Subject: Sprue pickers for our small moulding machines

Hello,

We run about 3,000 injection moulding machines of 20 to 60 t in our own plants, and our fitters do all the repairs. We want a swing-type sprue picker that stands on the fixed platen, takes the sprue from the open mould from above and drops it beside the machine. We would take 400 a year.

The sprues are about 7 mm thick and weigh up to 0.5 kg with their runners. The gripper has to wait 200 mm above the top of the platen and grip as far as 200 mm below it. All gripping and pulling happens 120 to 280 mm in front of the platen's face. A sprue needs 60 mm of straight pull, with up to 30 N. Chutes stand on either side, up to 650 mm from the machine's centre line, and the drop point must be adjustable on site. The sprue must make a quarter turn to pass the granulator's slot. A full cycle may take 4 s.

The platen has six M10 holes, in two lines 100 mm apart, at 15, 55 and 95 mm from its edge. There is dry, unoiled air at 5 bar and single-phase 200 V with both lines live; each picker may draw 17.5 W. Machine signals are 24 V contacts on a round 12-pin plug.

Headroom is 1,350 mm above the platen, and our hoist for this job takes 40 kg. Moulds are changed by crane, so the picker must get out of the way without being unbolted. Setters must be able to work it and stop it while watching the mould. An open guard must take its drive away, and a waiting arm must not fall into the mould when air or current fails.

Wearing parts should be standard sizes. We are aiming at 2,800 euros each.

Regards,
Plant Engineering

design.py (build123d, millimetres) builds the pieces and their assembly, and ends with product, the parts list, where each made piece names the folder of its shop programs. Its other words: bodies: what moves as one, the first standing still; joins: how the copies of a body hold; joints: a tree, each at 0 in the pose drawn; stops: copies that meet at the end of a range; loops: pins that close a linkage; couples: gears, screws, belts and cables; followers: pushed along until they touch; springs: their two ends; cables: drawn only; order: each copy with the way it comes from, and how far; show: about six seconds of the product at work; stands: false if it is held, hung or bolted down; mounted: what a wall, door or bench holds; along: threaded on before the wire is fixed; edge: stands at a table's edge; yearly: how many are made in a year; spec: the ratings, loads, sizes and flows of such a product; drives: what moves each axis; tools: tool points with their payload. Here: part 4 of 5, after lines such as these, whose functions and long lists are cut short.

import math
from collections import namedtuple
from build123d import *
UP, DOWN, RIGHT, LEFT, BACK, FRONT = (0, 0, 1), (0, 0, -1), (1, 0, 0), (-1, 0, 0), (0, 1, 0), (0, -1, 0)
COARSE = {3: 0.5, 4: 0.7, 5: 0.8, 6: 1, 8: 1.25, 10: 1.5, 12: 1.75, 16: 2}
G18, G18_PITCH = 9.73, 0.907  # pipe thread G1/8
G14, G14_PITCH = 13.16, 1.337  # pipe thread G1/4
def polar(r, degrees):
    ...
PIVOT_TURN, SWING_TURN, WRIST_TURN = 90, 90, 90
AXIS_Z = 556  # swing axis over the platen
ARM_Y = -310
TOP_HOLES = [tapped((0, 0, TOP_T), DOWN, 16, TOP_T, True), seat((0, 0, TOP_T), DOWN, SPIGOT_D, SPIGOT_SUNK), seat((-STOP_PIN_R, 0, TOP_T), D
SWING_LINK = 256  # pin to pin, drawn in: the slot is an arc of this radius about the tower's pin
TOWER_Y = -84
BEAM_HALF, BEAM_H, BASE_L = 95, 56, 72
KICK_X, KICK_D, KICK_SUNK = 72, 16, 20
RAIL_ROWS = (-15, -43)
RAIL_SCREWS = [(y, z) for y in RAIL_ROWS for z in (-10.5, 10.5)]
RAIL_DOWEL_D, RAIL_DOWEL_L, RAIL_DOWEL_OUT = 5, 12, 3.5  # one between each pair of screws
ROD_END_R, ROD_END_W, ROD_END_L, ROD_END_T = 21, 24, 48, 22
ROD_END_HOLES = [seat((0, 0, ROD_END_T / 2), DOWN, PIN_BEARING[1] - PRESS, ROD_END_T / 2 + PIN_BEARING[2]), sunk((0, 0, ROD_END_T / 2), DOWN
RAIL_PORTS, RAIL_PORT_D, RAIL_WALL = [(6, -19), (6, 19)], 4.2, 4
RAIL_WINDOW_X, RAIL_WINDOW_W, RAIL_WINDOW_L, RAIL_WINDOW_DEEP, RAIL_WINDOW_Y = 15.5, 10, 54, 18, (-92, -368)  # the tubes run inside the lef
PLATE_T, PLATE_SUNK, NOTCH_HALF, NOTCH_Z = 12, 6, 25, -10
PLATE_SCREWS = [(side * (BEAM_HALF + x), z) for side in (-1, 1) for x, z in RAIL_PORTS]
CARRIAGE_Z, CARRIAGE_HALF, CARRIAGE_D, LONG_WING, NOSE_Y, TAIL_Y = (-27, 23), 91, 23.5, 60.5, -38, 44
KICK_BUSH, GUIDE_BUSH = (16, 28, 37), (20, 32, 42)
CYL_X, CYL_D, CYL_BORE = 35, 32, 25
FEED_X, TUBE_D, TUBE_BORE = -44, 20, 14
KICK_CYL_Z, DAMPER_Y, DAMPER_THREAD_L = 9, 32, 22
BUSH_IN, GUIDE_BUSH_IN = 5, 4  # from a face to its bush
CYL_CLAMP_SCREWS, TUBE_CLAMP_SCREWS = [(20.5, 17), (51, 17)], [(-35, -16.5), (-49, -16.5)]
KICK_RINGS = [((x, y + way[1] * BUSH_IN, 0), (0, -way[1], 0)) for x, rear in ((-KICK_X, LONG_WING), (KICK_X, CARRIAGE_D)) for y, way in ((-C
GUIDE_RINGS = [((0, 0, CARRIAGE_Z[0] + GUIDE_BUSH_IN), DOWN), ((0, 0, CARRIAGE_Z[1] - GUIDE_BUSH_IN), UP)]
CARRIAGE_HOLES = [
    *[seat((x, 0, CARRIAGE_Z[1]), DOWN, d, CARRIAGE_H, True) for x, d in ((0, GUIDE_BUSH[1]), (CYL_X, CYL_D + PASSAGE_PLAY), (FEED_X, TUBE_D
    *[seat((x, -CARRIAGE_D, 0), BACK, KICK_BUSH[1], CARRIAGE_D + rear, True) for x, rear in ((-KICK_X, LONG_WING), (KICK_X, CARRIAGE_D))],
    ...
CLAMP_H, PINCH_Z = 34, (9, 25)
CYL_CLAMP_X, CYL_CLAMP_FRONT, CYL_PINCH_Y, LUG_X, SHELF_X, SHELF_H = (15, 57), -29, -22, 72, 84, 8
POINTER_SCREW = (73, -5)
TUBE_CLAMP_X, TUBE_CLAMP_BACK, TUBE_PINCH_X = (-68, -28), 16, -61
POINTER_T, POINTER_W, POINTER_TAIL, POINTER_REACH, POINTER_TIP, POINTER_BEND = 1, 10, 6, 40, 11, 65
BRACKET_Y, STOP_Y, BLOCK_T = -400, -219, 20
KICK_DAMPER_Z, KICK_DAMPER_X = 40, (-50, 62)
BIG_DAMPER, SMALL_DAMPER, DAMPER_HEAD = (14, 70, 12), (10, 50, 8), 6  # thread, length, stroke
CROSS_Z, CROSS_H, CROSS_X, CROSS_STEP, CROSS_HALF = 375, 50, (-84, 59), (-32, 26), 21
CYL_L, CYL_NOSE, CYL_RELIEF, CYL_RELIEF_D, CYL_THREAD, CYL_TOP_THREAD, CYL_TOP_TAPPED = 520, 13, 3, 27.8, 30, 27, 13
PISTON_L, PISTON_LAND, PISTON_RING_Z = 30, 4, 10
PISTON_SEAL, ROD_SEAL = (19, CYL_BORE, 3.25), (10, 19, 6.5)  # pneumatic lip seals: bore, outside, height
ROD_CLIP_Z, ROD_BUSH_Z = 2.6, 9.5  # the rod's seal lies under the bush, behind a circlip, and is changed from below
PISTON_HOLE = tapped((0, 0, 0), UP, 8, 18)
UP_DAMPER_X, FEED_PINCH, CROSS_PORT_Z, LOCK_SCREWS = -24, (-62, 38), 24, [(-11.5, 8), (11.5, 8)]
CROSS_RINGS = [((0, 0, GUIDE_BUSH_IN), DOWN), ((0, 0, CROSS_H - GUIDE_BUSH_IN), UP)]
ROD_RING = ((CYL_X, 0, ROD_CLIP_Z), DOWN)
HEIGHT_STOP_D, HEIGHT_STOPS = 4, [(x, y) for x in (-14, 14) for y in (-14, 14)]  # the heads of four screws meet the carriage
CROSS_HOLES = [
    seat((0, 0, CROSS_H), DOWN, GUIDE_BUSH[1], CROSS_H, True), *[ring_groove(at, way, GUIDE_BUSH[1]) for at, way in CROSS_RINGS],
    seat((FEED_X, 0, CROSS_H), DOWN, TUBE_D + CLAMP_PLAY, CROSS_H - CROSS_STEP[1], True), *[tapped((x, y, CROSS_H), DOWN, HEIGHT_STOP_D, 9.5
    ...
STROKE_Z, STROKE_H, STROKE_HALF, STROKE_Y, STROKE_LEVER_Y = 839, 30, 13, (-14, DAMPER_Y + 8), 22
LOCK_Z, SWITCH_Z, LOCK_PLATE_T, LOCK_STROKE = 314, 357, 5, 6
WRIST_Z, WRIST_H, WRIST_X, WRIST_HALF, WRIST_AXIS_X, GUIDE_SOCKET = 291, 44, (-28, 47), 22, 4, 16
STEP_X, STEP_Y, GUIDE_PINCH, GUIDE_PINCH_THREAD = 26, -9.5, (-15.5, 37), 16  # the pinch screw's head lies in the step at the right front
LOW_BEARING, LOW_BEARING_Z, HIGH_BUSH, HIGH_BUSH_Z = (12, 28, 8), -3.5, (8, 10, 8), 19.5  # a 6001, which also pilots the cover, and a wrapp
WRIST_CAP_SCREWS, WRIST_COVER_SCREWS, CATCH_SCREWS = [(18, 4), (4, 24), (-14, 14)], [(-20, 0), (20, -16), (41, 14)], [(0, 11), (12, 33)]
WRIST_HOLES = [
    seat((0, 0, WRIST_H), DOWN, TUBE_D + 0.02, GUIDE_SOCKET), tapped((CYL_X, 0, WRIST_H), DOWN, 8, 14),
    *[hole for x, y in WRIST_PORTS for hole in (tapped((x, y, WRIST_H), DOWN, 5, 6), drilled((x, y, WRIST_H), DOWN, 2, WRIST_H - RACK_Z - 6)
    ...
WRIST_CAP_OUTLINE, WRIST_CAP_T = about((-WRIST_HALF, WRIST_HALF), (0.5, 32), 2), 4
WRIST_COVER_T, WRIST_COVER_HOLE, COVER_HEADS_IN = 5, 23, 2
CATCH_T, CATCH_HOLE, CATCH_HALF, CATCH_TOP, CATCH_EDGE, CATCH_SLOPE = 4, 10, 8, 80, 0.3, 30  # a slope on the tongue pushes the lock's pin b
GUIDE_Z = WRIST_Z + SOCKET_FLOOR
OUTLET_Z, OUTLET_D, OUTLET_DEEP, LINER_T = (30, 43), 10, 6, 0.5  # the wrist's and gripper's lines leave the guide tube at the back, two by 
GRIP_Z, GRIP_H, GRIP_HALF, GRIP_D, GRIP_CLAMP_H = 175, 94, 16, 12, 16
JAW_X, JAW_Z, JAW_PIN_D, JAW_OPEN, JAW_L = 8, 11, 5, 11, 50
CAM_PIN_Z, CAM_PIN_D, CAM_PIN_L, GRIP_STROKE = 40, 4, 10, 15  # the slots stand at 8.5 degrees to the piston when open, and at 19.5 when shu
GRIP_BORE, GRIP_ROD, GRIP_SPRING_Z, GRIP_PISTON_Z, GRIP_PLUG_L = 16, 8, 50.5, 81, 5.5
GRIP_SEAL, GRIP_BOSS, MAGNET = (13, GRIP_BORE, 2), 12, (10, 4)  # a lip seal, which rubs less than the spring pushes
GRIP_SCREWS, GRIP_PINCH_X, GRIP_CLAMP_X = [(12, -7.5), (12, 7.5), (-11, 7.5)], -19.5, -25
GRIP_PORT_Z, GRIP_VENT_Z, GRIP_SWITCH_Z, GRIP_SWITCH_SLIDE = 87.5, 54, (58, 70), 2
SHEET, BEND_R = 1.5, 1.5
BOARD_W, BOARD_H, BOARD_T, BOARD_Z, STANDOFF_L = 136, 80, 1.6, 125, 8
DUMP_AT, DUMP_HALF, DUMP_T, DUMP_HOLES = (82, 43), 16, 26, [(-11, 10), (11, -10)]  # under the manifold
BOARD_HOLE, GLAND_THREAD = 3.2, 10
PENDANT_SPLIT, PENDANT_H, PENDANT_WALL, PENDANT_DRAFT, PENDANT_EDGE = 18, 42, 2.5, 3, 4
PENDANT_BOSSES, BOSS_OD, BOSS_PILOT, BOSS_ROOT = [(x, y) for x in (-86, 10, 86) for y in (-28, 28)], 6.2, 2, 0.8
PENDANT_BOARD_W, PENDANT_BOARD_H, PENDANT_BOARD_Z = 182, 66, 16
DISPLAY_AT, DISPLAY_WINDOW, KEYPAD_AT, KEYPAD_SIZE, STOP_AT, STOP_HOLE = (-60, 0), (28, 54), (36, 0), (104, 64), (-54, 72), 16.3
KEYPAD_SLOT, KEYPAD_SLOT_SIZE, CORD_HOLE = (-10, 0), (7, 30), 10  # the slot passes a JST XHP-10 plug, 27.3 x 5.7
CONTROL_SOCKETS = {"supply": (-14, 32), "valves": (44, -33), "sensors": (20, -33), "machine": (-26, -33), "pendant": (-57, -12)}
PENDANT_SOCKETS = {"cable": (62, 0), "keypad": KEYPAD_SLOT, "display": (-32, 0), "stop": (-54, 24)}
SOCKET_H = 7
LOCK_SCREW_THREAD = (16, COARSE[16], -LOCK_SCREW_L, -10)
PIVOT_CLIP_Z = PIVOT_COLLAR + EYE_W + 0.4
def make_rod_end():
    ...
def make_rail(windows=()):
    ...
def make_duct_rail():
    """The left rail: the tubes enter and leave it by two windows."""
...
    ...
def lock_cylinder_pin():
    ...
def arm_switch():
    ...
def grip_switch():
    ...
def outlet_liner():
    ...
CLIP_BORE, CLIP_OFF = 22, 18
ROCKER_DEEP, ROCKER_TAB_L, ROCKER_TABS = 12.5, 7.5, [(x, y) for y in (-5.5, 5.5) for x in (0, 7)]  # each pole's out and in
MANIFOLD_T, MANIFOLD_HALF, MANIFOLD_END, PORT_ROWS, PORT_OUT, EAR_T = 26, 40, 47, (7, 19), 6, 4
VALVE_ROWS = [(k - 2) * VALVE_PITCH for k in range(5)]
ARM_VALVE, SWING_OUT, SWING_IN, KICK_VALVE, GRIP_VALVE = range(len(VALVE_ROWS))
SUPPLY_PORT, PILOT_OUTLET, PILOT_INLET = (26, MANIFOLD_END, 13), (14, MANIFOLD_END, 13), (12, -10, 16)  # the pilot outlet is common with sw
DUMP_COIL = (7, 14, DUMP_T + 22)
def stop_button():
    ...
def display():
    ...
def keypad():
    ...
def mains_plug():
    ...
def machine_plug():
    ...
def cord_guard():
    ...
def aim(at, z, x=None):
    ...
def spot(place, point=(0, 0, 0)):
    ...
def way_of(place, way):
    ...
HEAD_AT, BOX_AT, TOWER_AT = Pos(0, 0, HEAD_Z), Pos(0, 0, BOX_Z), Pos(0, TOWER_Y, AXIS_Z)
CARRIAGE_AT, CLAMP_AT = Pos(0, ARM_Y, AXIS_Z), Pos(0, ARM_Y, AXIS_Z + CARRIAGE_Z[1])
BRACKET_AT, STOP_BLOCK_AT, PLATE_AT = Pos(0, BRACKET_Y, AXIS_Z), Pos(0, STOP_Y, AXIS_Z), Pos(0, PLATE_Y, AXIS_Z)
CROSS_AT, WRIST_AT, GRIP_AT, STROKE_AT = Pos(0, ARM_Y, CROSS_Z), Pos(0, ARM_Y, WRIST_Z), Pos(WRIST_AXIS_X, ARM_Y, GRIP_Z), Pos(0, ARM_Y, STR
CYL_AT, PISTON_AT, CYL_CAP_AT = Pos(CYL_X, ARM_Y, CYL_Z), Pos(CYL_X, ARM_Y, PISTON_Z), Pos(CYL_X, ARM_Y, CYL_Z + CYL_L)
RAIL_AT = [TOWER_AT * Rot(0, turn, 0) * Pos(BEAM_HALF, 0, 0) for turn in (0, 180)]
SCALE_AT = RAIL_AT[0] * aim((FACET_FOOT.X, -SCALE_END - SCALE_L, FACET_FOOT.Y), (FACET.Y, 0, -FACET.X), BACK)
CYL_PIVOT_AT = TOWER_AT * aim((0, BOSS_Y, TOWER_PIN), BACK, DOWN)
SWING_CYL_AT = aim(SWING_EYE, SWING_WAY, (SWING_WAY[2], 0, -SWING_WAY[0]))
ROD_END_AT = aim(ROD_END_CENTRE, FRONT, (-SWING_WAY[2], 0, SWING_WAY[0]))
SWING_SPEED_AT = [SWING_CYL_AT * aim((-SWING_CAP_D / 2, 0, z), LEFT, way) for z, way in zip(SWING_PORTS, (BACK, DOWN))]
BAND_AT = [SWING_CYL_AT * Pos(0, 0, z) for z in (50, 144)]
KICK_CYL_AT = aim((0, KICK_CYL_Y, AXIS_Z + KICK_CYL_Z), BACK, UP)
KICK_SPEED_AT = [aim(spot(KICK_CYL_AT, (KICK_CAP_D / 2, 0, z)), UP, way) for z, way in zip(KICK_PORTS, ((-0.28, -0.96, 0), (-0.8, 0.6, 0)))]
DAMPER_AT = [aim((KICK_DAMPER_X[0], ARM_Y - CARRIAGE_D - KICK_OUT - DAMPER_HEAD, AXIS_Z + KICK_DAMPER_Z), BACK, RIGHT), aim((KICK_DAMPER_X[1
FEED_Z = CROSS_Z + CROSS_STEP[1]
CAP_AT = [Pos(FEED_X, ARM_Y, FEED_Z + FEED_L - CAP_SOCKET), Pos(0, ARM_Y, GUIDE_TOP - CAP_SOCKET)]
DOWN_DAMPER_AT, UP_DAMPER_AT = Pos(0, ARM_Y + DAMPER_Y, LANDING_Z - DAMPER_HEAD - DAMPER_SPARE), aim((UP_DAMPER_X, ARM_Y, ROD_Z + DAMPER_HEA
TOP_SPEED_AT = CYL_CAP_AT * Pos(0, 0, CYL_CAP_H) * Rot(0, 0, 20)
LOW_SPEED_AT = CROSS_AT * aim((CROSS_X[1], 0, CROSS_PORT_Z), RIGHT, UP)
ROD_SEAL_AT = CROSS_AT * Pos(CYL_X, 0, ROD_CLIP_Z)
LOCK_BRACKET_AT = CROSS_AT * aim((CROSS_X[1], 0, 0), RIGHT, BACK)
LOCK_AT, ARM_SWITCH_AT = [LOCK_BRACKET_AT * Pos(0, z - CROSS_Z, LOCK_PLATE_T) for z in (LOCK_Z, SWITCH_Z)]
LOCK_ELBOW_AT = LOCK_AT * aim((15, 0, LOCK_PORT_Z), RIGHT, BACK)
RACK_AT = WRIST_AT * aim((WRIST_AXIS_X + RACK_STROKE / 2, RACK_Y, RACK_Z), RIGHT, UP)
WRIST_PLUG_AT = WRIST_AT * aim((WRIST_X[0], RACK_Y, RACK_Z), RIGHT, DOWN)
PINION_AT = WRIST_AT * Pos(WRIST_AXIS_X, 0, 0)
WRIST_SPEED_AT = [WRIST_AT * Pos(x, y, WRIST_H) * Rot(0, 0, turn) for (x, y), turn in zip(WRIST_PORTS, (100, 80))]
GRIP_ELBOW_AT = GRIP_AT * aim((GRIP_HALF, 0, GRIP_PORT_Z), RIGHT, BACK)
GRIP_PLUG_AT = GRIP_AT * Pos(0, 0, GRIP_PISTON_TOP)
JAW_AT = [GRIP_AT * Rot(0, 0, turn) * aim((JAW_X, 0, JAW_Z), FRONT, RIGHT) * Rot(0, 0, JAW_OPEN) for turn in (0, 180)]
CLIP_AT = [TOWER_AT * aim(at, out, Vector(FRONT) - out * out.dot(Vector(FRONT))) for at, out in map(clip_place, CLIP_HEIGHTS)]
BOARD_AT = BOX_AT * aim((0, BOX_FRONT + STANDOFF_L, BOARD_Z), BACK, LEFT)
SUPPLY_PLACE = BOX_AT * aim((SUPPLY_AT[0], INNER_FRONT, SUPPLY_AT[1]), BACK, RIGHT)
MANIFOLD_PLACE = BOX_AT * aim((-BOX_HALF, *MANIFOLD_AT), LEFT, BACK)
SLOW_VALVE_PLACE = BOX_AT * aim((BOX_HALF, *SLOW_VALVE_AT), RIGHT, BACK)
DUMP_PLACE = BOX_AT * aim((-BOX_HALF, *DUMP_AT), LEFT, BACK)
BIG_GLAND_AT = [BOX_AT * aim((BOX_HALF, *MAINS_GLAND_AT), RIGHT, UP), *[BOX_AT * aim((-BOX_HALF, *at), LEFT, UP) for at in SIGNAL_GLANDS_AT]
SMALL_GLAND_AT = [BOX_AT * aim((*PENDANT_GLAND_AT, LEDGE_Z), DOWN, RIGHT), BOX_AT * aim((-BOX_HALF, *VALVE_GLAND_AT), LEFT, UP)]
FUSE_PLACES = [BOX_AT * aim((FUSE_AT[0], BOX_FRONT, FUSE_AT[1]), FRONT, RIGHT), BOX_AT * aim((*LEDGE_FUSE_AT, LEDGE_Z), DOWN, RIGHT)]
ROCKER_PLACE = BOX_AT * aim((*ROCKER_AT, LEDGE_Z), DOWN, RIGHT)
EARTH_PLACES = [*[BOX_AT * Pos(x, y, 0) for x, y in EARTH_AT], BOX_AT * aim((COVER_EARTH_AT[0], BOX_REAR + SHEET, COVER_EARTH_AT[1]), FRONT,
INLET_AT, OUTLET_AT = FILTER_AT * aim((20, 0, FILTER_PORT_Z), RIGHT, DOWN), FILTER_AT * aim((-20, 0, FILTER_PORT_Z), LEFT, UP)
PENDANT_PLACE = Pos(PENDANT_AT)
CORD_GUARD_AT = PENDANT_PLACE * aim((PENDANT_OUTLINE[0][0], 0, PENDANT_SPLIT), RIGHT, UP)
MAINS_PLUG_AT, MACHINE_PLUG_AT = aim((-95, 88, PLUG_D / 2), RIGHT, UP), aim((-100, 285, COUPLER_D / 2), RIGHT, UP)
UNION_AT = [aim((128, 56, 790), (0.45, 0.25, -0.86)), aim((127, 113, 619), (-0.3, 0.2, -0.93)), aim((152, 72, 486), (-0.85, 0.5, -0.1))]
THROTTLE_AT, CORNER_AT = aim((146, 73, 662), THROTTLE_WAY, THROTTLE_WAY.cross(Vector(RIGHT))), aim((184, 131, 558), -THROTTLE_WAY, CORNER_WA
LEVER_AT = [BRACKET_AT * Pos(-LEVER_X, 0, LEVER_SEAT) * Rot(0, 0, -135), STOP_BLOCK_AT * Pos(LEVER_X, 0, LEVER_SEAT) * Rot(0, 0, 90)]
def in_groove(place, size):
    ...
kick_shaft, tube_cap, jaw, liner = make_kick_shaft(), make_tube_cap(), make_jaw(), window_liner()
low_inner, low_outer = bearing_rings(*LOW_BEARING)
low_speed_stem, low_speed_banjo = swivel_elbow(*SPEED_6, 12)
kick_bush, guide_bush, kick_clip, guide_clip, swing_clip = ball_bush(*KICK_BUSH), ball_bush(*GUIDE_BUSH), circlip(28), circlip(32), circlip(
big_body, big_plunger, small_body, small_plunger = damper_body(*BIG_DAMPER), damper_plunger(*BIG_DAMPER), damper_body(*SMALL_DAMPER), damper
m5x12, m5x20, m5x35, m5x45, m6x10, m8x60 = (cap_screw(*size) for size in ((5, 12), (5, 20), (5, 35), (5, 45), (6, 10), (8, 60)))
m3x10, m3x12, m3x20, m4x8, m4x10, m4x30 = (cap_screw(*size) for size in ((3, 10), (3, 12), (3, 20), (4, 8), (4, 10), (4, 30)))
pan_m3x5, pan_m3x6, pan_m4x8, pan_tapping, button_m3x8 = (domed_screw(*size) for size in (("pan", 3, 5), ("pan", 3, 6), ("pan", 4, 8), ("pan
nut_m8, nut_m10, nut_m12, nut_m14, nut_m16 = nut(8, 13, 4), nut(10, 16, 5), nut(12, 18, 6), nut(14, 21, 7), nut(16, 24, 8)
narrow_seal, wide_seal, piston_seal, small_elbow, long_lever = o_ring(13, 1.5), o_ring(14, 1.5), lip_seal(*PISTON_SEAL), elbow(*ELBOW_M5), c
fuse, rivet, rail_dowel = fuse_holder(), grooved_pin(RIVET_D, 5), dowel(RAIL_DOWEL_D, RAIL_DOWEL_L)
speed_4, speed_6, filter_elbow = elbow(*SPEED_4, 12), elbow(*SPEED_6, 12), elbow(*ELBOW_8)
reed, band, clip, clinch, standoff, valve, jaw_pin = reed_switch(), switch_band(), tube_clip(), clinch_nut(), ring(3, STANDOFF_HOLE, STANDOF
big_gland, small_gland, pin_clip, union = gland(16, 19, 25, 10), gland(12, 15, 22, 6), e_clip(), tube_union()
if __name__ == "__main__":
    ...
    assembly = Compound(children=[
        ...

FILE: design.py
        CYL_PIVOT_AT * Pos(0, 0, PIVOT_CLIP_Z) * pin_clip,  # Pin clip-2
        SWING_CYL_AT * swing_cylinder_body(),  # Swing cylinder-1
        SWING_CYL_AT * swing_cylinder_rod(),  # Swing cylinder rod-1
        *[at * speed_6 for at in SWING_SPEED_AT],  # Swing speed controller
        *[at * reed for at in BAND_AT],  # Swing switch
        *[at * band for at in BAND_AT],  # Switch band
        ROD_END_AT * make_rod_end(),  # Rod end-1
        SWING_CYL_AT * Pos(0, 0, SWING_LINK - ROD_END_L - 7) * nut_m14,  # Rod end nut-1

        RAIL_AT[0] * make_rail(),  # Rail-1
        RAIL_AT[1] * make_duct_rail(),  # Duct rail-1
        *[RAIL_AT[1] * Pos(0, y, 0) * liner for y in RAIL_WINDOW_Y],  # Window liner
        *[at * aim((RAIL_WALL, y, z), RIGHT) * m5x12 for at in RAIL_AT for y, z in RAIL_SCREWS],  # Rail screw
        *[at * aim((RAIL_DOWEL_OUT, y, 0), LEFT) * rail_dowel for at in RAIL_AT for y in RAIL_ROWS],  # Rail dowel
        SCALE_AT * make_scale(),  # Scale-1
        PLATE_AT * make_end_plate(),  # End plate-1

        *[PLATE_AT * aim((x, 5 - PLATE_T, z), FRONT) * m5x20 for x, z in PLATE_SCREWS],  # End plate screw
        *[TOWER_AT * aim((x, KICK_SUNK - BASE_L, 0), FRONT) * kick_shaft for x in (-KICK_X, KICK_X)],  # Kick shaft
        *[TOWER_AT * aim((x, -9, 0), BACK) * m8x60 for x in (-KICK_X, KICK_X)],  # Kick shaft screw

        BRACKET_AT * make_kick_bracket(),  # Kick bracket-1
        STOP_BLOCK_AT * make_stop_block(),  # Stop block-1
        *[at * long_lever for at in LEVER_AT],  # Kick lever
        KICK_CYL_AT * kick_cylinder_body(),  # Kick cylinder-1
        KICK_CYL_AT * kick_cylinder_rod(),  # Kick cylinder rod-1
        CARRIAGE_AT * aim((0, NOSE_Y, KICK_CYL_Z), FRONT) * nut_m8,  # Kick rod nut-1
        *[at * speed_4 for at in KICK_SPEED_AT],  # Kick speed controller
        *[at * big_body for at in DAMPER_AT],  # Kick absorber
        *[at * big_plunger for at in DAMPER_AT],  # Kick absorber plunger
        BRACKET_AT * aim((KICK_DAMPER_X[0], -BLOCK_T / 2, KICK_DAMPER_Z), FRONT, UP) * nut_m14,  # Kick absorber nut-1
        STOP_BLOCK_AT * aim((KICK_DAMPER_X[1], BLOCK_T / 2, KICK_DAMPER_Z), BACK, UP) * nut_m14,  # Kick absorber nut-2

        CARRIAGE_AT * make_carriage(),  # Carriage-1
        *[CARRIAGE_AT * aim((x, BUSH_IN - CARRIAGE_D + k * KICK_BUSH[2], 0), BACK) * kick_bush for x, k in ((-KICK_X, 0), (-KICK_X, 1), (KICK_X, 0))],  # Kick bush
        *[CARRIAGE_AT * aim(at, way, RIGHT) * kick_clip for at, way in KICK_RINGS],  # Kick circlip
        CARRIAGE_AT * Pos(0, 0, CARRIAGE_Z[0] + GUIDE_BUSH_IN) * guide_bush,  # Guide bush-1
        CROSS_AT * Pos(0, 0, GUIDE_BUSH_IN) * guide_bush,  # Guide bush-2
        *[place * aim(at, way, RIGHT) * guide_clip for place, rings in ((CARRIAGE_AT, GUIDE_RINGS), (CROSS_AT, CROSS_RINGS)) for at, way in rings],  # Guide circlip
        CLAMP_AT * make_cylinder_clamp(),  # Cylinder clamp-1
        CLAMP_AT * make_tube_clamp(),  # Tube clamp-1
        *[CLAMP_AT * Pos(x, y, CLAMP_H) * m5x45 for x, y in CYL_CLAMP_SCREWS + TUBE_CLAMP_SCREWS],  # Clamp screw
        *[CLAMP_AT * aim((CYL_CLAMP_X[1], CYL_PINCH_Y, z), RIGHT) * m5x35 for z in PINCH_Z],  # Cylinder pinch screw
        *[CLAMP_AT * aim((TUBE_PINCH_X, TUBE_CLAMP_BACK, z), BACK) * m5x35 for z in PINCH_Z],  # Tube pinch screw
        CLAMP_AT * Pos(*POINTER_SCREW, SHELF_H) * make_pointer(),  # Pointer-1
        CLAMP_AT * Pos(*POINTER_SCREW, SHELF_H + POINTER_T) * pan_m4x8,  # Pointer screw-1
        DOWN_DAMPER_AT * big_body,  # Landing absorber-1
        DOWN_DAMPER_AT * big_plunger,  # Landing absorber plunger-1
        CARRIAGE_AT * aim((0, DAMPER_Y, CARRIAGE_Z[0]), DOWN, RIGHT) * nut_m14,  # Landing absorber nut-1

        CROSS_AT * make_cross_block(),  # Cross block-1
        *[CROSS_AT * Pos(x, y, CROSS_H) * m4x8 for x, y in HEIGHT_STOPS],  # Height stop screw
        UP_DAMPER_AT * small_body,  # Arm absorber-1
        UP_DAMPER_AT * Pos(0, 0, -SMALL_DAMPER[2]) * small_plunger,  # Arm absorber plunger-1
        CROSS_AT * Pos(UP_DAMPER_X, 0, -5) * Rot(0, 0, 30) * nut_m10,  # Arm absorber nut-1
        CROSS_AT * Pos(CYL_X, 0, ROD_BUSH_Z) * make_rod_bush(),  # Rod bush-1
        ROD_SEAL_AT * rod_seal(*ROD_SEAL),  # Rod seal-1
        CROSS_AT * aim(*ROD_RING, RIGHT) * circlip(ROD_SEAL[1]),  # Rod circlip-1
        CYL_AT * make_cylinder_tube(),  # Cylinder tube-1
        CYL_AT * Pos(0, 0, -CYL_RELIEF / 2) * o_ring(27.5, 1.5),  # Tube seal-1
        CYL_CAP_AT * make_cylinder_cap(),  # Cylinder cap-1
        in_groove(CYL_CAP_AT, CYL_CAP_GROOVES[0]) * o_ring(20, 2.5),  # Cap seal-1
        TOP_SPEED_AT * elbow(*SPEED_8, 21),  # Top speed controller-1
        LOW_SPEED_AT * low_speed_stem,  # Low speed controller-1
        LOW_SPEED_AT * low_speed_banjo,  # Low speed banjo-1
        Pos(FEED_X, ARM_Y, FEED_Z) * make_feed_tube(),  # Feed tube-1
        *[at * tube_cap for at in CAP_AT],  # Tube cap
        CROSS_AT * aim((FEED_PINCH[0], 6 - CROSS_HALF, FEED_PINCH[1]), FRONT) * cap_screw(6, 30),  # Feed pinch screw-1
        LOCK_BRACKET_AT * make_lock_bracket(),  # Lock bracket-1
        *[LOCK_BRACKET_AT * Pos(y, z, LOCK_PLATE_T) * m5x12 for y, z in LOCK_SCREWS],  # Lock bracket screw
        LOCK_AT * lock_cylinder_body(),  # Lock cylinder-1
        LOCK_AT * lock_cylinder_pin(),  # Lock pin-1
        LOCK_ELBOW_AT * small_elbow,  # Lock elbow-1
        LOCK_AT * Pos(0, 0, -LOCK_PLATE_T - 3) * nut(14, 17, 3),  # Lock cylinder nut-1
        ARM_SWITCH_AT * arm_switch(),  # Arm-up switch-1
        ARM_SWITCH_AT * Pos(0, 0, -LOCK_PLATE_T - 2.5) * nut(12, 15, 2.5),  # Switch nut-1

        PISTON_AT * make_piston(),  # Piston-1
        *[in_groove(PISTON_AT, size) * Rot(turn, 0, 0) * piston_seal for size, turn in zip(PISTON_GROOVES, (0, 180))],  # Piston seal
        PISTON_AT * Pos(0, 0, PISTON_RING_Z + 0.15) * split_ring(WEAR_RING_ROOT, WEAR_RING_ROOT + 2 * WEAR_RING_T, WEAR_RING_W - 0.3),  # Guide ring-1
        Pos(CYL_X, ARM_Y, ROD_Z) * make_piston_rod(),  # Piston rod-1
        Pos(CYL_X, ARM_Y, ROD_Z) * Rot(0, 0, 30) * nut_m8,  # Piston rod nut-1
        Pos(0, ARM_Y, GUIDE_Z) * make_guide_tube(),  # Guide tube-1
        *[Pos(0, ARM_Y, GUIDE_Z + z) * outlet_liner() for z in OUTLET_Z],  # Outlet liner
        STROKE_AT * make_stroke_block(),  # Stroke block-1
        STROKE_AT * aim((-STROKE_HALF, STROKE_LEVER_Y, STROKE_H / 2), LEFT, BACK) * clamping_lever(25, 45),  # Stroke lever-1
        WRIST_AT * make_wrist_body(),  # Wrist body-1
        WRIST_AT * aim((STEP_X, *GUIDE_PINCH), RIGHT) * cap_screw(6, 40),  # Guide tube screw-1
        WRIST_AT * aim((WRIST_X[1], 0, 0), RIGHT, BACK) * make_catch_plate(),  # Catch plate-1
        *[WRIST_AT * aim((WRIST_X[1] + CATCH_T, y, z), RIGHT) * m4x10 for y, z in CATCH_SCREWS],  # Catch screw
        RACK_AT * make_rack_piston(),  # Rack piston-1
        in_groove(RACK_AT, RACK_GROOVES[0]) * wide_seal,  # Rack head seal-1
        in_groove(RACK_AT, RACK_GROOVES[1]) * narrow_seal,  # Rack piston seal-1
        WRIST_PLUG_AT * make_wrist_plug(),  # Wrist plug-1
        in_groove(WRIST_PLUG_AT, WRIST_PLUG_GROOVE) * wide_seal,  # Wrist plug seal-1
        WRIST_AT * aim((WRIST_X[0] - WRIST_CAP_T, 0, 0), RIGHT, BACK) * make_wrist_cap(),  # Wrist cap-1
        *[WRIST_AT * aim((WRIST_X[0] - WRIST_CAP_T, y, z), LEFT) * m3x10 for y, z in WRIST_CAP_SCREWS],  # Wrist cap screw
        WRIST_AT * make_wrist_cover(),  # Wrist cover-1
        *[WRIST_AT * aim((x, y, COVER_HEADS_IN - WRIST_COVER_T), DOWN) * button_m3x8 for x, y in WRIST_COVER_SCREWS],  # Wrist cover screw
        *[at * speed_4 for at in WRIST_SPEED_AT],  # Wrist speed controller
        PINION_AT * Pos(0, 0, LOW_BEARING_Z) * low_outer,  # Low bearing outer-1
        PINION_AT * Pos(0, 0, LOW_BEARING_Z) * low_inner,  # Low bearing inner-1
        PINION_AT * Pos(0, 0, HIGH_BUSH_Z) * ring(*HIGH_BUSH),  # High bush-1
        PINION_AT * Rot(0, 0, -WRIST_TURN / 2) * make_pinion_shaft(),  # Pinion shaft-1

        GRIP_AT * Pos(0, 0, GRIP_H) * make_gripper_clamp(),  # Gripper clamp-1
        GRIP_AT * aim((GRIP_PINCH_X, -GRIP_D, GRIP_H + GRIP_CLAMP_H / 2), FRONT) * cap_screw(4, 20),  # Gripper pinch screw-1
        *[GRIP_AT * Pos(x, y, GRIP_H + GRIP_CLAMP_H - 3.5) * m3x20 for x, y in GRIP_SCREWS],  # Gripper screw
        GRIP_AT * make_gripper_body(),  # Gripper body-1
        GRIP_PLUG_AT * make_gripper_plug(),  # Gripper plug-1
        in_groove(GRIP_PLUG_AT, GRIP_PLUG_GROOVE) * narrow_seal,  # Gripper plug seal-1
        GRIP_AT * make_gripper_piston(),  # Gripper piston-1
        GRIP_AT * Pos(0, 0, GRIP_PISTON_TOP - MAGNET_POCKET.depth) * solid_of([(0, 0), (MAGNET[0], 0), MAGNET, (0, MAGNET[1])]),  # Gripper magnet-1
        in_groove(GRIP_AT, GRIP_PISTON_GROOVE) * lip_seal(*GRIP_SEAL),  # Gripper piston seal-1
        GRIP_AT * Pos(0, 0, GRIP_SPRING_Z) * make_gripper_spring(),  # Gripper spring-1
        GRIP_AT * aim((0, -CAM_PIN_L / 2, CAM_PIN_Z), BACK) * dowel(CAM_PIN_D, CAM_PIN_L),  # Cam pin-1
        *[at * jaw for at in JAW_AT],  # Jaw
        *[GRIP_AT * aim((x, -GRIP_D, JAW_Z), BACK) * jaw_pin for x in (JAW_X, -JAW_X)],  # Jaw pin
        GRIP_ELBOW_AT * small_elbow,  # Gripper elbow-1
        GRIP_AT * Pos(GRIP_HALF, 0, 0) * grip_switch(),  # Grip switch-1
        *[GRIP_AT * aim((GRIP_HALF + 8, 0, z), RIGHT) * m3x12 for z in GRIP_SWITCH_Z],  # Grip switch screw

        PENDANT_PLACE * make_pendant_base(),  # Pendant base-1
        PENDANT_PLACE * make_pendant_face(),  # Pendant face-1
        PENDANT_PLACE * Pos(0, 0, PENDANT_BOARD_Z) * make_pendant_board(),  # Pendant board-1
        *[PENDANT_PLACE * aim((x, y, PENDANT_BOARD_Z - PENDANT_WALL), DOWN) * pan_tapping for x, y in PENDANT_BOSSES],  # Pendant screw
        PENDANT_PLACE * Pos(*DISPLAY_AT, PENDANT_H - PENDANT_WALL) * display(),  # Display-1
        PENDANT_PLACE * Pos(*KEYPAD_AT, PENDANT_H) * keypad(),  # Keypad-1
        PENDANT_PLACE * Pos(*STOP_AT, PENDANT_H) * stop_button(),  # Stop button-1
        PENDANT_PLACE * Pos(*STOP_AT, PENDANT_H - PENDANT_WALL - 4) * ring(16, 22, 4),  # Stop button nut-1
        CORD_GUARD_AT * cord_guard(),  # Cord guard-1
        MAINS_PLUG_AT * mains_plug(),  # Mains plug-1
        MACHINE_PLUG_AT * machine_plug(),  # Machine plug-1
    ])


# ======== Tubes and leads. A station is (body, point) or (body, point, direction)
def on(body, *points):
    return [(body, *p) if isinstance(p[0], tuple) else (body, p) for p in points]


def heading(stations, k):
    if len(stations[k]) > 2:
        return Vector(stations[k][2]).normalized()
    legs = [(Vector(b[1]) - Vector(a[1])).normalized() for a, b in zip(stations[max(k - 1, 0):k + 1], stations[max(k - 1, 0) + 1:k + 2])]
    return sum(legs, Vector()).normalized()


def strand(stations, across, beside=0):
    """One tube of a bundle that follows the stations."""
    side, laid = Vector(RIGHT), []
    for k, (body, point, *_) in enumerate(stations):
        way = heading(stations, k)
        side = (side - way * side.dot(way)).normalized()
        laid.append((body, tuple(Vector(point) + side * across + way.cross(side) * beside), tuple(way)))
    return laid


def back(stations):
    return [(body, point, *[tuple(-Vector(w)) for w in way]) for body, point, *way in stations[::-1]]


def out_of(body, place, point, way, length=10):
    return [(body, spot(place, Vector(point) + Vector(way) * s), way_of(place, way)) for s in (0, length)]


def out_of_fitting(body, place, fitting):
    return out_of(body, place, (fitting[4] - 8, 0, fitting[3]), RIGHT)


def out_of_leg(place, reach, way):
    return out_of("head", place, Vector(way) * (reach - TUBE_GRIP + 0.5), way, TUBE_GRIP + 2)


def into_valve(row, port):
    """From behind the head up into an outlet of the manifold."""
    x, y, z = spot(MANIFOLD_PLACE, (MANIFOLD_HALF, VALVE_ROWS[row], PORT_ROWS[port]))
    fan = 7 * (len(VALVE_ROWS) - row)
    return on("head", ((x - 4, y + 20 + fan, 625), UP), ((x, y + 28 + fan, z - 30), UP), ((x, y + 8, z), FRONT), ((x, y, z), FRONT))


def into_gland(place, across=0, beside=0):
    return back(out_of("head", place, (across, beside, -GLAND_THREAD - 2), UP, 39))


def into_socket(place, at, thickness, body="head", along=0):
    return back(out_of(body, place, (at[0] + along, at[1], thickness + SOCKET_H), UP, 3))


def cable(d, finish, stations):
    return {"d": d, "finish": finish, "through": [[s[0], [round(v, 1) for v in s[1]], [round(v, 3) for v in heading(stations, k)]] for k, s in enumerate(stations)]}


BLACK_TUBE, GREEN_TUBE, LEAD_SHEATH = "black plastic", "#5d6b3c plastic", "black rubber"
DUCT_X, WINDOW_Y = -BEAM_HALF - RAIL_WINDOW_X, [TOWER_Y + y for y in RAIL_WINDOW_Y]
CLIP_EYES = [spot(at, (CLIP_OFF, 0, CLIP_BORE / 2 + 1)) for at in CLIP_AT]
GUIDE_RUN = on("arm", ((0, ARM_Y, 376), UP), ((0, ARM_Y, 1015), UP))
HOSE_LOOP = [*on("arm", (-35, -356, 1090), (-107, -449, 1092)), *on("beam", (-174, -536, 868), (-150, -508, 670))]
LEAD_LOOP = [*on("arm", (-40, -362, 1085), (-111, -455, 1033)), *on("beam", (-168, -531, 868), (-146, -504, 672))]
RAIL_RUN = on("beam", ((DUCT_X, WINDOW_Y[1] - 10, 588), (0, 0.6, -0.8)), ((DUCT_X, WINDOW_Y[1] + 40, AXIS_Z), BACK), ((DUCT_X, WINDOW_Y[0] - 40, AXIS_Z), BACK), ((DUCT_X, WINDOW_Y[0] + 10, 588), (0, 0.6, 0.8)),
              (-72, -130, 632), (CLIP_EYES[0], (0.12, 0, 1)), (CLIP_EYES[1], (0.12, 0, 1)), (-36, -104, 850), (-50, -60, 845))
SERVICE_LOOP = [*on("beam", (-30, -28, 818), (43, -28, 816)), *on("head", (104, -24, 740), (140, -18, 640), (214, -8, 567), (232, 12, 540), (170, 70, 538), (50, 112, 545), (-55, 124, 560))]
KICK_HUMP = on("kick bracket", (-66, -518, 645), (-98, -520, 657), (-121, -516, 632))
FEED_ARC = [*on("feed loop", (45, -340, 473), (-20, -342, 478), (-76, -340, 425)), *on("arm frame", (-68, -326, 372))]
FEED_RUN = on("arm frame", ((FEED_X, ARM_Y, 396), UP), ((FEED_X, ARM_Y, 778), UP))
FEED_LOOP = [*on("arm frame", (-58, -290, 848)), *on("beam", (-70, -170, 896), (-56, -70, 862))]
UPPER_LOOP = [*on("beam", (-34, -26, 838), (45, -24, 836)), *on("head", (128, 10, 800), (158, 46, 700), (149, 62, 597), (90, 112, 562), (-40, 128, 575))]
# The swing cylinder's upper tube lies in a bight over the box, behind the tower, which pays out as the beam swings
SWING_BIGHT = on("swing barrel", (12, -8, 859), (-50, 10, 856), ((-78, 56, 850), (0.3, 1, 0)))
# The main cylinder's upper tube hangs in a bight behind the tower's left side, which pays out as the beam swings to either side
ARM_BIGHT = on("beam", (-84, -30, 836), ((-116, -28, 776), DOWN), ((-80, -26, 740), RIGHT), ((-44, -24, 776), UP), (-38, -22, 826))
BEHIND_HEAD = on("head", (133, 40, 640), (143, 60, 545), (85, 104, 520), (-50, 118, 535))
SENSOR_WAY = on("head", (-112, 90, 580), (-134, 48, 622))


def into_board(name, along=0):
    return into_socket(BOARD_AT, CONTROL_SOCKETS[name], BOARD_T, along=along)


def sensor_end(k):
    across, beside = polar(2.3, 90 * k)
    return [*strand(SENSOR_WAY, across, beside), *into_gland(BIG_GLAND_AT[1], across, beside), *on("head", (-42 + 3 * k, 30, 668)), *into_board("sensors", 5 - 3.4 * k)]


def from_arm(start, place, loop, duct):
    """Up the guide tube, over the big loop, along the left rail, up the tower and round the box."""
    return start + strand(GUIDE_RUN, *place) + strand(loop, *place) + strand(RAIL_RUN, *duct) + strand(SERVICE_LOOP, *duct)


def from_frame(start, place, more, onward=None):
    """Over the cross block, up the feed tube, across to the tower and round the box."""
    return start + strand(FEED_ARC, *more) + strand(FEED_RUN, *place) + strand(FEED_LOOP, *place) + (onward or strand(UPPER_LOOP, *more))


def from_kick(k, duct):
    rise = on("kick bracket", [(-26, -486, 608), (-40, -530, 612)][k])
    return out_of_fitting("kick bracket", KICK_SPEED_AT[k], SPEED_4) + rise + strand(KICK_HUMP, 0, duct[0]) + strand(RAIL_RUN, *duct) + strand(SERVICE_LOOP, *duct)


WRIST_TURNS = [on("arm", bend, ((x, -282, 348), FRONT), ((x, -301, 349), FRONT)) for bend, x in (((-19, -266, 344), -2.1), ((24, -264, 344), 2.1))]
GRIP_TURNS = [on("arm", bend, ((x, -284, 360), FRONT), ((x, -301, 362), FRONT)) for bend, x in (((14, -254, 322), 2.1), ((6, -249, 318), -2.1))]
PENDANT_BOARD_AT = PENDANT_PLACE * Pos(0, 0, PENDANT_BOARD_Z)
SHEATH_IN = 6  # the pendant cable's sheath ends behind the cord guard, and its eight cores go on side by side to their plug
PENDANT_WINDING = [((*polar(95, 45 * k), 86 - 1.1 * k), (*polar(1, 45 * k + 90), 0)) for k in range(2, 33)]  # the cable's spare length, round the column
SUPPLY_TERMINALS = [spot(SUPPLY_PLACE, (32, 16 - 8 * k, 22)) for k in range(5)]  # L, N, earth, 0 V, 24 V
MAINS_END = spot(BIG_GLAND_AT[0], (0, 0, -GLAND_THREAD - 2))
FUSE_TAGS = [[spot(at, tag) for tag in ((0, 0, -34), (3, 0, -30))] for at in FUSE_PLACES]
SWITCH_TAGS = [spot(ROCKER_PLACE, (x, y, -ROCKER_DEEP - ROCKER_TAB_L)) for x, y in ROCKER_TABS]
EARTH_TAGS = [spot(at, (0, -16, SHEET + 2.5)) for at in EARTH_PLACES]


def in_pendant(name, along=0):
    return into_socket(PENDANT_BOARD_AT, PENDANT_SOCKETS[name], PENDANT_SPLIT - PENDANT_BOARD_Z, "pedestal", along)


AIR = [
    cable(8, BLACK_TUBE, [*out_of_fitting("pedestal", OUTLET_AT, ELBOW_8), *on("pedestal", (-60, 130, 392), (-100, 265, 427)), *on("head", (-115, 243, 530), (-102, 130, 548)), *back(out_of("head", DUMP_PLACE, (0, DUMP_HALF, DUMP_T / 2), BACK, 16))]),
    cable(8, BLACK_TUBE, [*out_of("head", DUMP_PLACE, (0, -DUMP_HALF, DUMP_T / 2), FRONT), *back(out_of("head", MANIFOLD_PLACE, SUPPLY_PORT, BACK, 12))]),
    cable(8, GREEN_TUBE, [*out_of("head", SLOW_VALVE_PLACE, (0, -20, 12), FRONT, 14), *back(out_of_leg(THROTTLE_AT, INLINE_REACH, DOWN))]),
    cable(8, BLACK_TUBE, [*out_of_leg(THROTTLE_AT, INLINE_REACH, UP), *back(out_of_leg(CORNER_AT, INLINE_REACH, UP))]),
    cable(8, BLACK_TUBE, [*out_of_leg(CORNER_AT, INLINE_REACH, RIGHT), *on("head", (50, 132, 529), (-50, 134, 540)), *into_valve(ARM_VALVE, 1)]),
    cable(4, BLACK_TUBE, [*out_of("head", MANIFOLD_PLACE, PILOT_OUTLET, BACK), *on("head", (-106, 74, 664), (-116, 104, 650), (-100, 126, 610), (-56, 122, 582), (50, 126, 584), (94, 120, 680), (94, 98, 764)), *back(out_of("head", SLOW_VALVE_PLACE, PILOT_INLET, RIGHT))]),
    cable(8, GREEN_TUBE, [*out_of_fitting("arm frame", TOP_SPEED_AT, SPEED_8), *on("arm frame", (84, -262, 976)), *on("beam", (46, -80, 1008), (0, -26, 965), (-40, -34, 890)), *ARM_BIGHT, *on("beam", (-8, -22, 854)),
                          *on("head", (100, -6, 838), (144, 24, 812)), *back(out_of("head", SLOW_VALVE_PLACE, (0, 0, 24), UP, 12))]),
    cable(6, GREEN_TUBE, from_frame(out_of_fitting("feed loop", LOW_SPEED_AT, SPEED_6), (3, 0), (4, 0), [*strand(SERVICE_LOOP[:4], 2, -11), *on("head", (186, 18, 560), (195, 38, 515)), *back(out_of_leg(UNION_AT[2], UNION_REACH, DOWN))])),
    cable(6, BLACK_TUBE, [*out_of_leg(UNION_AT[2], UNION_REACH, UP), *on("head", (72, 110, 492), (-50, 126, 528)), *into_valve(ARM_VALVE, 0)]),
    cable(4, BLACK_TUBE, from_frame([*out_of_fitting("arm frame", LOCK_ELBOW_AT, ELBOW_M5), *on("arm frame", (88, -292, 385)), *on("feed loop", (88, -322, 436))], (-2.6, 2.4), (-2, 3)) + into_valve(GRIP_VALVE, 1)),
    cable(6, GREEN_TUBE, [*out_of_fitting("swing barrel", SWING_SPEED_AT[0], SPEED_6), *SWING_BIGHT, *back(out_of_leg(UNION_AT[0], UNION_REACH, DOWN))]),
    cable(6, BLACK_TUBE, [*out_of_leg(UNION_AT[0], UNION_REACH, UP), *on("head", (142, 84, 720), (138, 104, 662)), *back(out_of_leg(UNION_AT[1], UNION_REACH, DOWN))]),
    cable(6, GREEN_TUBE, [*out_of_leg(UNION_AT[1], UNION_REACH, UP), *on("head", (98, 122, 568), (50, 124, 540), (-50, 128, 552)), *into_valve(SWING_OUT, 1)]),
    cable(6, BLACK_TUBE, [*out_of_fitting("swing barrel", SWING_SPEED_AT[1], SPEED_6), *on("swing barrel", (36, -82, 762), (80, -87, 840), (50, -88, 914), (-12, -80, 912), (-48, -56, 872)), *strand(SERVICE_LOOP, 9, 6), *into_valve(SWING_IN, 1)]),
    cable(4, BLACK_TUBE, from_arm(out_of_fitting("arm", WRIST_SPEED_AT[0], SPEED_4) + WRIST_TURNS[0], (-2.4, -2.4), HOSE_LOOP, (-2.3, -4.4)) + into_valve(SWING_IN, 0)),
    cable(4, BLACK_TUBE, from_arm(out_of_fitting("arm", WRIST_SPEED_AT[1], SPEED_4) + WRIST_TURNS[1], (2.4, -2.4), HOSE_LOOP, (2.3, -4.4)) + into_valve(SWING_OUT, 0)),
    cable(4, BLACK_TUBE, from_arm([*out_of_fitting("gripper", GRIP_ELBOW_AT, ELBOW_M5), *GRIP_TURNS[0]], (2.4, 2.4), HOSE_LOOP, (2.3, 0)) + into_valve(GRIP_VALVE, 0)),
    *[cable(4, BLACK_TUBE, from_kick(k, (across, 4.4)) + into_valve(KICK_VALVE, k)) for k, across in enumerate((2.3, -2.3))],
]
LEADS = [
    cable(3, LEAD_SHEATH, from_arm([*out_of("gripper", GRIP_AT, (GRIP_HALF + 4, 5, 50), BACK, 4), *GRIP_TURNS[1]], (-2.4, 2.4), LEAD_LOOP, (-2.3, 0)) + sensor_end(0)),
    cable(3, LEAD_SHEATH, from_frame([*out_of("arm frame", ARM_SWITCH_AT, (0, 0, 22), UP, 3), *on("arm frame", (103, -314, 378)), *on("feed loop", (92, -326, 432))], (-2.6, -2.4), (-2, -3)) + sensor_end(1)),
    cable(3, LEAD_SHEATH, [*out_of("swing barrel", BAND_AT[0], (26, 0, -9), DOWN, 3), *on("swing barrel", (-46, -48, 862)), *on("head", (30, 17, 836), (108, 37, 864), (131, 48, 846), (108, 66, 822), (114, 70, 750)), *BEHIND_HEAD, *sensor_end(2)]),
    cable(3, LEAD_SHEATH, [*out_of("swing barrel", BAND_AT[1], (26, 0, -9), DOWN, 3), *on("swing barrel", (-56, -50, 790)), *strand(SERVICE_LOOP, -7, -3), *sensor_end(3)]),

    cable(6, LEAD_SHEATH, [*out_of("head", MANIFOLD_PLACE, (-MANIFOLD_HALF - 12, VALVE_ROWS[-1], MANIFOLD_T + 15), LEFT, 2), *on("head", (-122, -16, 682), (-126, 22, 660)), *into_gland(SMALL_GLAND_AT[1]), *into_board("valves")]),
    cable(3, LEAD_SHEATH, [*out_of("head", DUMP_PLACE, (0, 0, DUMP_COIL[2]), UP, 3), *on("head", (-140, 66, 644), (-140, 20, 672), (-130, -12, 694)), *back(out_of("head", MANIFOLD_PLACE, (-MANIFOLD_HALF - 12, VALVE_ROWS[-1], MANIFOLD_T + 23), LEFT, 2))]),
    cable(6, LEAD_SHEATH, [*back(into_board("pendant")), *on("head", (30, 45, 700), (4, 80, 692)), *back(into_gland(SMALL_GLAND_AT[0])), *on("pedestal", (48, 122, 260), (75, 118, 120), *PENDANT_WINDING, (112, 108, 24), (146, 132, 12)),
                           *back(out_of("pedestal", CORD_GUARD_AT, (0, 0, -SHEATH_IN), UP, 52))]),
    cable(8, LEAD_SHEATH, [*back(into_board("machine")), *on("head", (-10, 40, 660)), *back(into_gland(BIG_GLAND_AT[2])), *on("head", (-138, 70, 560)), *on("pedestal", (-70, 135, 300), (-130, 250, 60), (-140, 280, 22)),
                           *back(out_of("pedestal", MACHINE_PLUG_AT, (0, 0, 0), DOWN, 4))]),
    cable(8, LEAD_SHEATH, [*back(into_gland(BIG_GLAND_AT[0])), *on("head", (128, 92, 664), (104, 108, 604), (70, 142, 540), (10, 150, 484)), *on("pedestal", (-50, 135, 300), (-110, 100, 90), (-128, 89, 36)), *back(out_of("pedestal", MAINS_PLUG_AT, (0, 0, 0), DOWN, 4))]),
    cable(2, "brown plastic", on("head", (MAINS_END, LEFT), (48, 60, 735), (FUSE_TAGS[0][0], FRONT))),
    cable(2, "brown plastic", on("head", (FUSE_TAGS[0][1], RIGHT), (66, 50, 745), (SWITCH_TAGS[3], DOWN))),
    cable(2, "brown plastic", on("head", (SWITCH_TAGS[2], UP), (24, 56, 770), (SUPPLY_TERMINALS[0], FRONT))),
    cable(2, "blue plastic", on("head", (MAINS_END, LEFT), (10, 74, 708), (-30, 80, 708), (FUSE_TAGS[1][0], DOWN))),
    cable(2, "blue plastic", on("head", (FUSE_TAGS[1][1], RIGHT), (0, 92, 698), (40, 92, 696), (SWITCH_TAGS[1], DOWN))),
    cable(2, "blue plastic", on("head", (SWITCH_TAGS[0], UP), (30, 62, 756), (SUPPLY_TERMINALS[1], FRONT))),
    cable(2, "green plastic", on("head", (MAINS_END, LEFT), (36, 40, 672), (18, 10, 612), (EARTH_TAGS[0], BACK))),
    cable(2, "green plastic", on("head", (SUPPLY_TERMINALS[2], BACK), (12, 44, 700), (0, 10, 616), (EARTH_TAGS[1], BACK))),
    cable(2, "green plastic", on("head", (EARTH_TAGS[3], UP), (-34, 76, 760), (-20, 50, 690), (-18, 10, 618), (EARTH_TAGS[2], BACK))),
    *[cable(2, colour, [*on("head", (SUPPLY_TERMINALS[k], BACK), (13 - along, 32, 764)), *into_board("supply", along)]) for k, colour, along in ((3, "black plastic", -1.25), (4, "red plastic", 1.25))],
    *[cable(1.5, "red plastic", [*out_of("pedestal", PENDANT_PLACE * Pos(along, 0, 0), (*STOP_AT, PENDANT_H - 26), DOWN, 1), *on("pedestal", *[spot(PENDANT_PLACE, (STOP_AT[0] + along, y, z)) for y, z in ((54, 12), (36, 31))]),
                                 *in_pendant("stop", along)]) for along in (-3.75, -1.25, 1.25, 3.75)],
    cable(1.5, "grey plastic", [*on("pedestal", (spot(CORD_GUARD_AT, (0, 0, -SHEATH_IN)), LEFT), (spot(PENDANT_PLACE, (69, 0, 35)), LEFT)), *in_pendant("cable")]),
    cable(1, "grey plastic", [*on("pedestal", (spot(PENDANT_PLACE, (DISPLAY_AT[0] + 18, 0, PENDANT_H - 6)), RIGHT)), *in_pendant("display")]),
    cable(0.3, "grey plastic", [*on("pedestal", (spot(PENDANT_PLACE, (*KEYPAD_SLOT, PENDANT_H)), DOWN)), *in_pendant("keypad")]),
]

# Rails. 200 V AC, 0.09 A, both lines live: mains plug, right gland, a 1 A fuse in each line, two-pole mains switch, power supply. The incoming earth, the supply's
#   earth and the cover's strap each have a stud and a terminal of their own on the box's floor.
#   24 V, 1.1 A: power supply to the control board's J1. 5 V, 0.5 A: the board's converter, for its controller and the pendant.
#   24 V safe feeds all valves and relays. It passes the stop button's first NC contact (pendant cable, J5), then the moulding machine's stop and guard contacts (J4).
#   The button's second NC contact lies in the machine's own stop circuit.
#   Air, 5 bar: filter regulator, dump valve, manifold. The dump valve is open only while 24 V safe is there. A stop or an open guard shuts the supply off and vents every
#   cylinder, so that no axis is driven; the lock's spring catches a raised arm, and a lowered one stays down. On restart the valve lets the pressure rise slowly.
# Outputs, a transistor and a diode for each 23 mA coil, by the valve cable (J2): Y1 arm (8 mm by the slow-descent valve, 6 mm by the feed tube), Y2 swing out and Y3 swing in
#   (6 mm to the swing cylinder; 4 mm to the wrist, Y2 to its right port and Y3 to its left; Y2 also pilots the slow-descent valve, 4 mm), Y4 kick (two 4 mm), Y5 grip (4 mm),
#   Y6 dump valve (3 mm lead from the manifold). The lock hangs on the manifold's supply (4 mm).
# Inputs, by four 3 mm leads (J3): sprue held and arm up (NPN), swing in and swing out (reed). Their gland's four-hole insert is drawn as one bore
# Machine cable (J4): stop circuits both ways, guard, mould open in by an optocoupler, ejector permit out by relay K2. The permit to close the mould passes K1, which the
#   controller drives, and K3, which only the arm-up or swing-out switch can pull in.
CABLES = AIR + LEADS


# ======== The product
def made(name, material, finish, **more):
    return {name: {"folder": name.lower().replace(" ", "_"), "material": material, "finish": finish, **more}}


def standard(size, *names, **more):
    return {name: {"bought": size, **more} for name in names}


def unit(what, material, finish, grams, *names, threads=(), **more):
    return standard(what, *names, material=material, finish=finish, grams=grams, **({"threads": list(threads)} if threads else {}), **more)


def male(d, pitch, start, end):
    return {"male": True, "d": d, "pitch": pitch, "from": [0, 0, start], "to": [0, 0, end]}


def female(d, pitch, start, end):
    return {"male": False, "d": d, "pitch": pitch, "from": list(start), "to": list(end)}


def threads_of(holes):
    return [female(h.d, h.pitch, h.at, Vector(h.at) + Vector(h.way) * h.depth) for h in holes if h.kind == "tap"]


def stud_of(fitting):
    return [male(fitting[0], {5: COARSE[5], G18: G18_PITCH, G14: G14_PITCH}[fitting[0]], 0, -fitting[1])]


def each(name, *numbers):
    """Copies by name: 1 to n, or first to last."""
    first, last = (1, *numbers)[-2:]
    return [f"{name}-{k}" for k in range(first, last + 1)]


def one(*names):
    return [f"{name}-1" for name in names]


def put(copies, way=None, travel=0):
    return {"put": [copies] if isinstance(copies, str) else copies, **({"from": list(way), "travel": travel} if way else {})}


def group(name, *steps):
    return {"group": name, "steps": list(steps)}


def slide(name, on, moves, at, axis, span, **more):
    return {"name": name, "type": "slide", "on": on, "moves": moves, "at": list(at), "axis": list(axis), "range": list(span), **more}


def hinge(name, on, moves, at, axis, span, **more):
    return {**slide(name, on, moves, at, axis, span, **more), "type": "hinge"}


def stop(joint, at, *between):
    return {"joint": joint, "at": at, "between": list(between)}


ALU, CAST, STEEL, SHEET_STEEL = "aluminium 6061-T6", "aluminium A356", "mild steel S235", "steel DC01"
WHITE, BLACK, BRIGHT = "white paint", "#17171a anodised aluminium", "anodised aluminium"
SWING_CYLINDER, KICK_CYLINDER = "round air cylinder 40 x 100, cushioned, magnetic piston, 628 N at 5 bar", "round air cylinder 20 x 75, 157 N at 5 bar"
BIG_ABSORBER, SMALL_ABSORBER = "shock absorber M14 x 1.5, stroke 12, 19 J, spring return", "shock absorber M10 x 1, stroke 8, 6 J, spring return"
LOCK_CYLINDER, RATCHET = "pin lock cylinder 16 x 6, spring applied, air released, with pull ring", "reversible ratchet handle, hexagon 24"
VALVES = "valve manifold with five solenoid valves 24 V DC 0.55 W (two 5/2, a latching pair, one 3/2) and two silencers"
SWIVEL = "push-in speed controller G1/8 with swivelling banjo, 6 mm tube"

PIECES = {
    **made("Foot", STEEL, WHITE), **made("Column", STEEL, WHITE), **made("Top plate", STEEL, WHITE, threads=threads_of(TOP_HOLES)),
    **made("Pivot spigot", "steel C45", "blackened steel"), **made("Pivot washer", "steel C45", "blackened steel"),
    **made("Lock screw", "steel C45", "blackened steel", threads=[male(*LOCK_SCREW_THREAD)]),
    **made("Head", CAST, WHITE), **made("Tower", CAST, WHITE), **made("Swing shaft", "alloy steel 42CrMo4", "blackened steel"), **made("Bearing spacer", STEEL, "blackened steel"),
    **made("Adjusting pin", "steel C45", "blackened steel"), **made("Cylinder pivot", "steel C45", "blackened steel"), **made("Rod end", ALU, BLACK, threads=threads_of(ROD_END_HOLES)),
    **made("Rail", "aluminium 6063-T6", BRIGHT), **made("Duct rail", "aluminium 6063-T6", BRIGHT),
    **made("Scale", "aluminium 5052-H32", "aluminium"), **made("End plate", ALU, BLACK), **made("Kick shaft", "hardened shaft steel", "ground steel"),
    **made("Carriage", ALU, BLACK, threads=threads_of(CARRIAGE_HOLES)), **made("Cylinder clamp", ALU, BLACK), **made("Tube clamp", ALU, BLACK), **made("Pointer", SHEET_STEEL, "red paint"),
    **made("Kick bracket", ALU, BRIGHT), **made("Stop block", ALU, BRIGHT),
    **made("Cylinder tube", ALU, BRIGHT, threads=[male(*CYL_LOW_THREAD), *threads_of([CYL_TOP_HOLE])]), **made("Cylinder cap", ALU, BLACK, threads=[male(*CYL_CAP_THREAD)]),
    **made("Piston", ALU, "aluminium", threads=threads_of([PISTON_HOLE])), **made("Piston rod", "steel C45", "chrome", threads=[male(*t) for t in ROD_THREADS]),
    **made("Guide tube", "hardened shaft steel", "ground steel"), **made("Feed tube", ALU, BRIGHT), **made("Tube cap", "acetal (POM)", "white plastic"), **made("Stroke block", ALU, BLACK),
    **made("Cross block", ALU, BRIGHT, threads=threads_of(CROSS_HOLES)), **made("Lock bracket", STEEL, "blackened steel"), **made("Catch plate", "steel C45", "zinc steel"),
    **made("Wrist body", ALU, BRIGHT, threads=threads_of(WRIST_HOLES)), **made("Wrist cap", "aluminium 5052-H32", BRIGHT), **made("Wrist cover", ALU, BRIGHT), **made("Wrist plug", ALU, "aluminium"),
    **made("Rack piston", "stainless steel 303", "stainless steel"), **made("Pinion shaft", "alloy steel 42CrMo4", "blackened steel"),
    **made("Gripper clamp", ALU, "#6e6e6c anodised aluminium"), **made("Gripper body", ALU, "#5c5c5a anodised aluminium"), **made("Gripper plug", ALU, "aluminium"), **made("Gripper piston", "stainless steel 303", "stainless steel"),
    **made("Gripper spring", "spring steel", "spring steel"), **made("Jaw", "case-hardening steel 16MnCr5", "nickel"),
    **made("Box shell", SHEET_STEEL, WHITE), **made("Box floor", SHEET_STEEL, WHITE), **made("Box cover", SHEET_STEEL, WHITE), **made("Filter bracket", SHEET_STEEL, "black paint"), **made("Control board", "FR4", "green"),
    **made("Pendant base", "ABS", "dark grey plastic"), **made("Pendant face", "ABS", "dark grey plastic"), **made("Pendant board", "FR4", "green"), **made("Rating plate", "aluminium 5052-H32", "aluminium"),

    **standard("ISO4762 M3x10", "Wrist cap screw"), **standard("ISO4762 M3x12", "Grip switch screw"), **standard("ISO4762 M3x20", "Gripper screw"),
    **standard("ISO4762 M4x8", "Filter screw", "Height stop screw"), **standard("ISO4762 M4x10", "Valve screw", "Catch screw"), **standard("ISO4762 M4x20", "Gripper pinch screw"), **standard("ISO4762 M4x30", "Dump valve screw"),
    **standard("ISO4762 M5x12", "Rail screw", "Lock bracket screw"), **standard("ISO4762 M5x20", "End plate screw", finish="zinc steel"),
    **standard("ISO4762 M5x35", "Cylinder pinch screw", "Tube pinch screw", finish="zinc steel"), **standard("ISO4762 M5x45", "Clamp screw"), **standard("ISO4762 M6x40", "Guide tube screw", finish="zinc steel"),
    **standard("ISO4762 M6x10", "Box screw"), **standard("ISO4762 M6x30", "Feed pinch screw", finish="zinc steel"), **standard("ISO4762 M8x60", "Kick shaft screw"), **standard("ISO4762 M10x30", "Shaft screw"),
    **standard("ISO7380 M3x8", "Wrist cover screw"), **standard("ISO7380 M5x8", "Ratchet screw"),
    **standard("ISO7045 M3x5", "Supply screw"), **standard("ISO7045 M3x6", "Board screw"), **standard("ISO7045 M4x8", "Cover screw", "Clip screw", "Pointer screw"), **standard("TAPPING 2.9x22", "Pendant screw"),
    **standard("ISO4032 M4", "Earth nut"), **standard("ISO7040 M12", "Pin nut"), **standard("ISO7089 M4", "Filter washer"), **standard("ISO7089 M12", "Pin washer"), **standard("DIN6799 8", "Pin clip"),
    **standard("ISO4035 M8", "Kick rod nut", "Piston rod nut"), **standard("ISO4035 M10x1", "Arm absorber nut"), **standard("ISO4035 M12x1.5", "Small gland nut", "Fuse nut"),
    **standard("ISO4035 M14x1.5", "Rod end nut", "Kick absorber nut", "Landing absorber nut"), **standard("ISO4035 M16x1.5", "Large gland nut"),
    **standard("ISO2338 8x16", "Pivot stop pin"), **standard("ISO2338 5x24", "Jaw pin"), **standard("ISO2338 5x12", "Rail dowel"),
    **standard("CLINCH M4", "Clinch nut"), **standard("STANDOFF M3x8", "Standoff"), **standard("STUD M4x12", "Earth stud"), **standard("MAGNET 10x4", "Gripper magnet"),
    **standard("BEARING 6205", "Swing bearing inner", "Swing bearing outer"), **standard("BEARING 6200", "Pin bearing inner", "Pin bearing outer"),
    **standard("BEARING 6001", "Low bearing inner", "Low bearing outer"), **standard("ORING 20x2.5", "Cap seal"), **standard("ORING 27.5x1.5", "Tube seal"),
    **standard("ORING 13x1.5", "Rack piston seal", "Gripper plug seal"), **standard("ORING 14x1.5", "Rack head seal", "Wrist plug seal"),

    **unit("pneumatic piston lip seal 19 x 25 x 3.25, NBR, for unlubricated air", "rubber NBR", "black rubber", 0.6, "Piston seal"), **unit("pneumatic piston lip seal 13 x 16 x 2, NBR", "rubber NBR", "black rubber", 0.1, "Gripper piston seal"),
    **unit("pneumatic rod seal with scraper 10 x 19 x 6.5, NBR, for unlubricated air", "rubber NBR", "black rubber", 1.3, "Rod seal"), **unit("bore circlip DIN 472 19 x 1", "spring steel", "blackened steel", 0.8, "Rod circlip"),
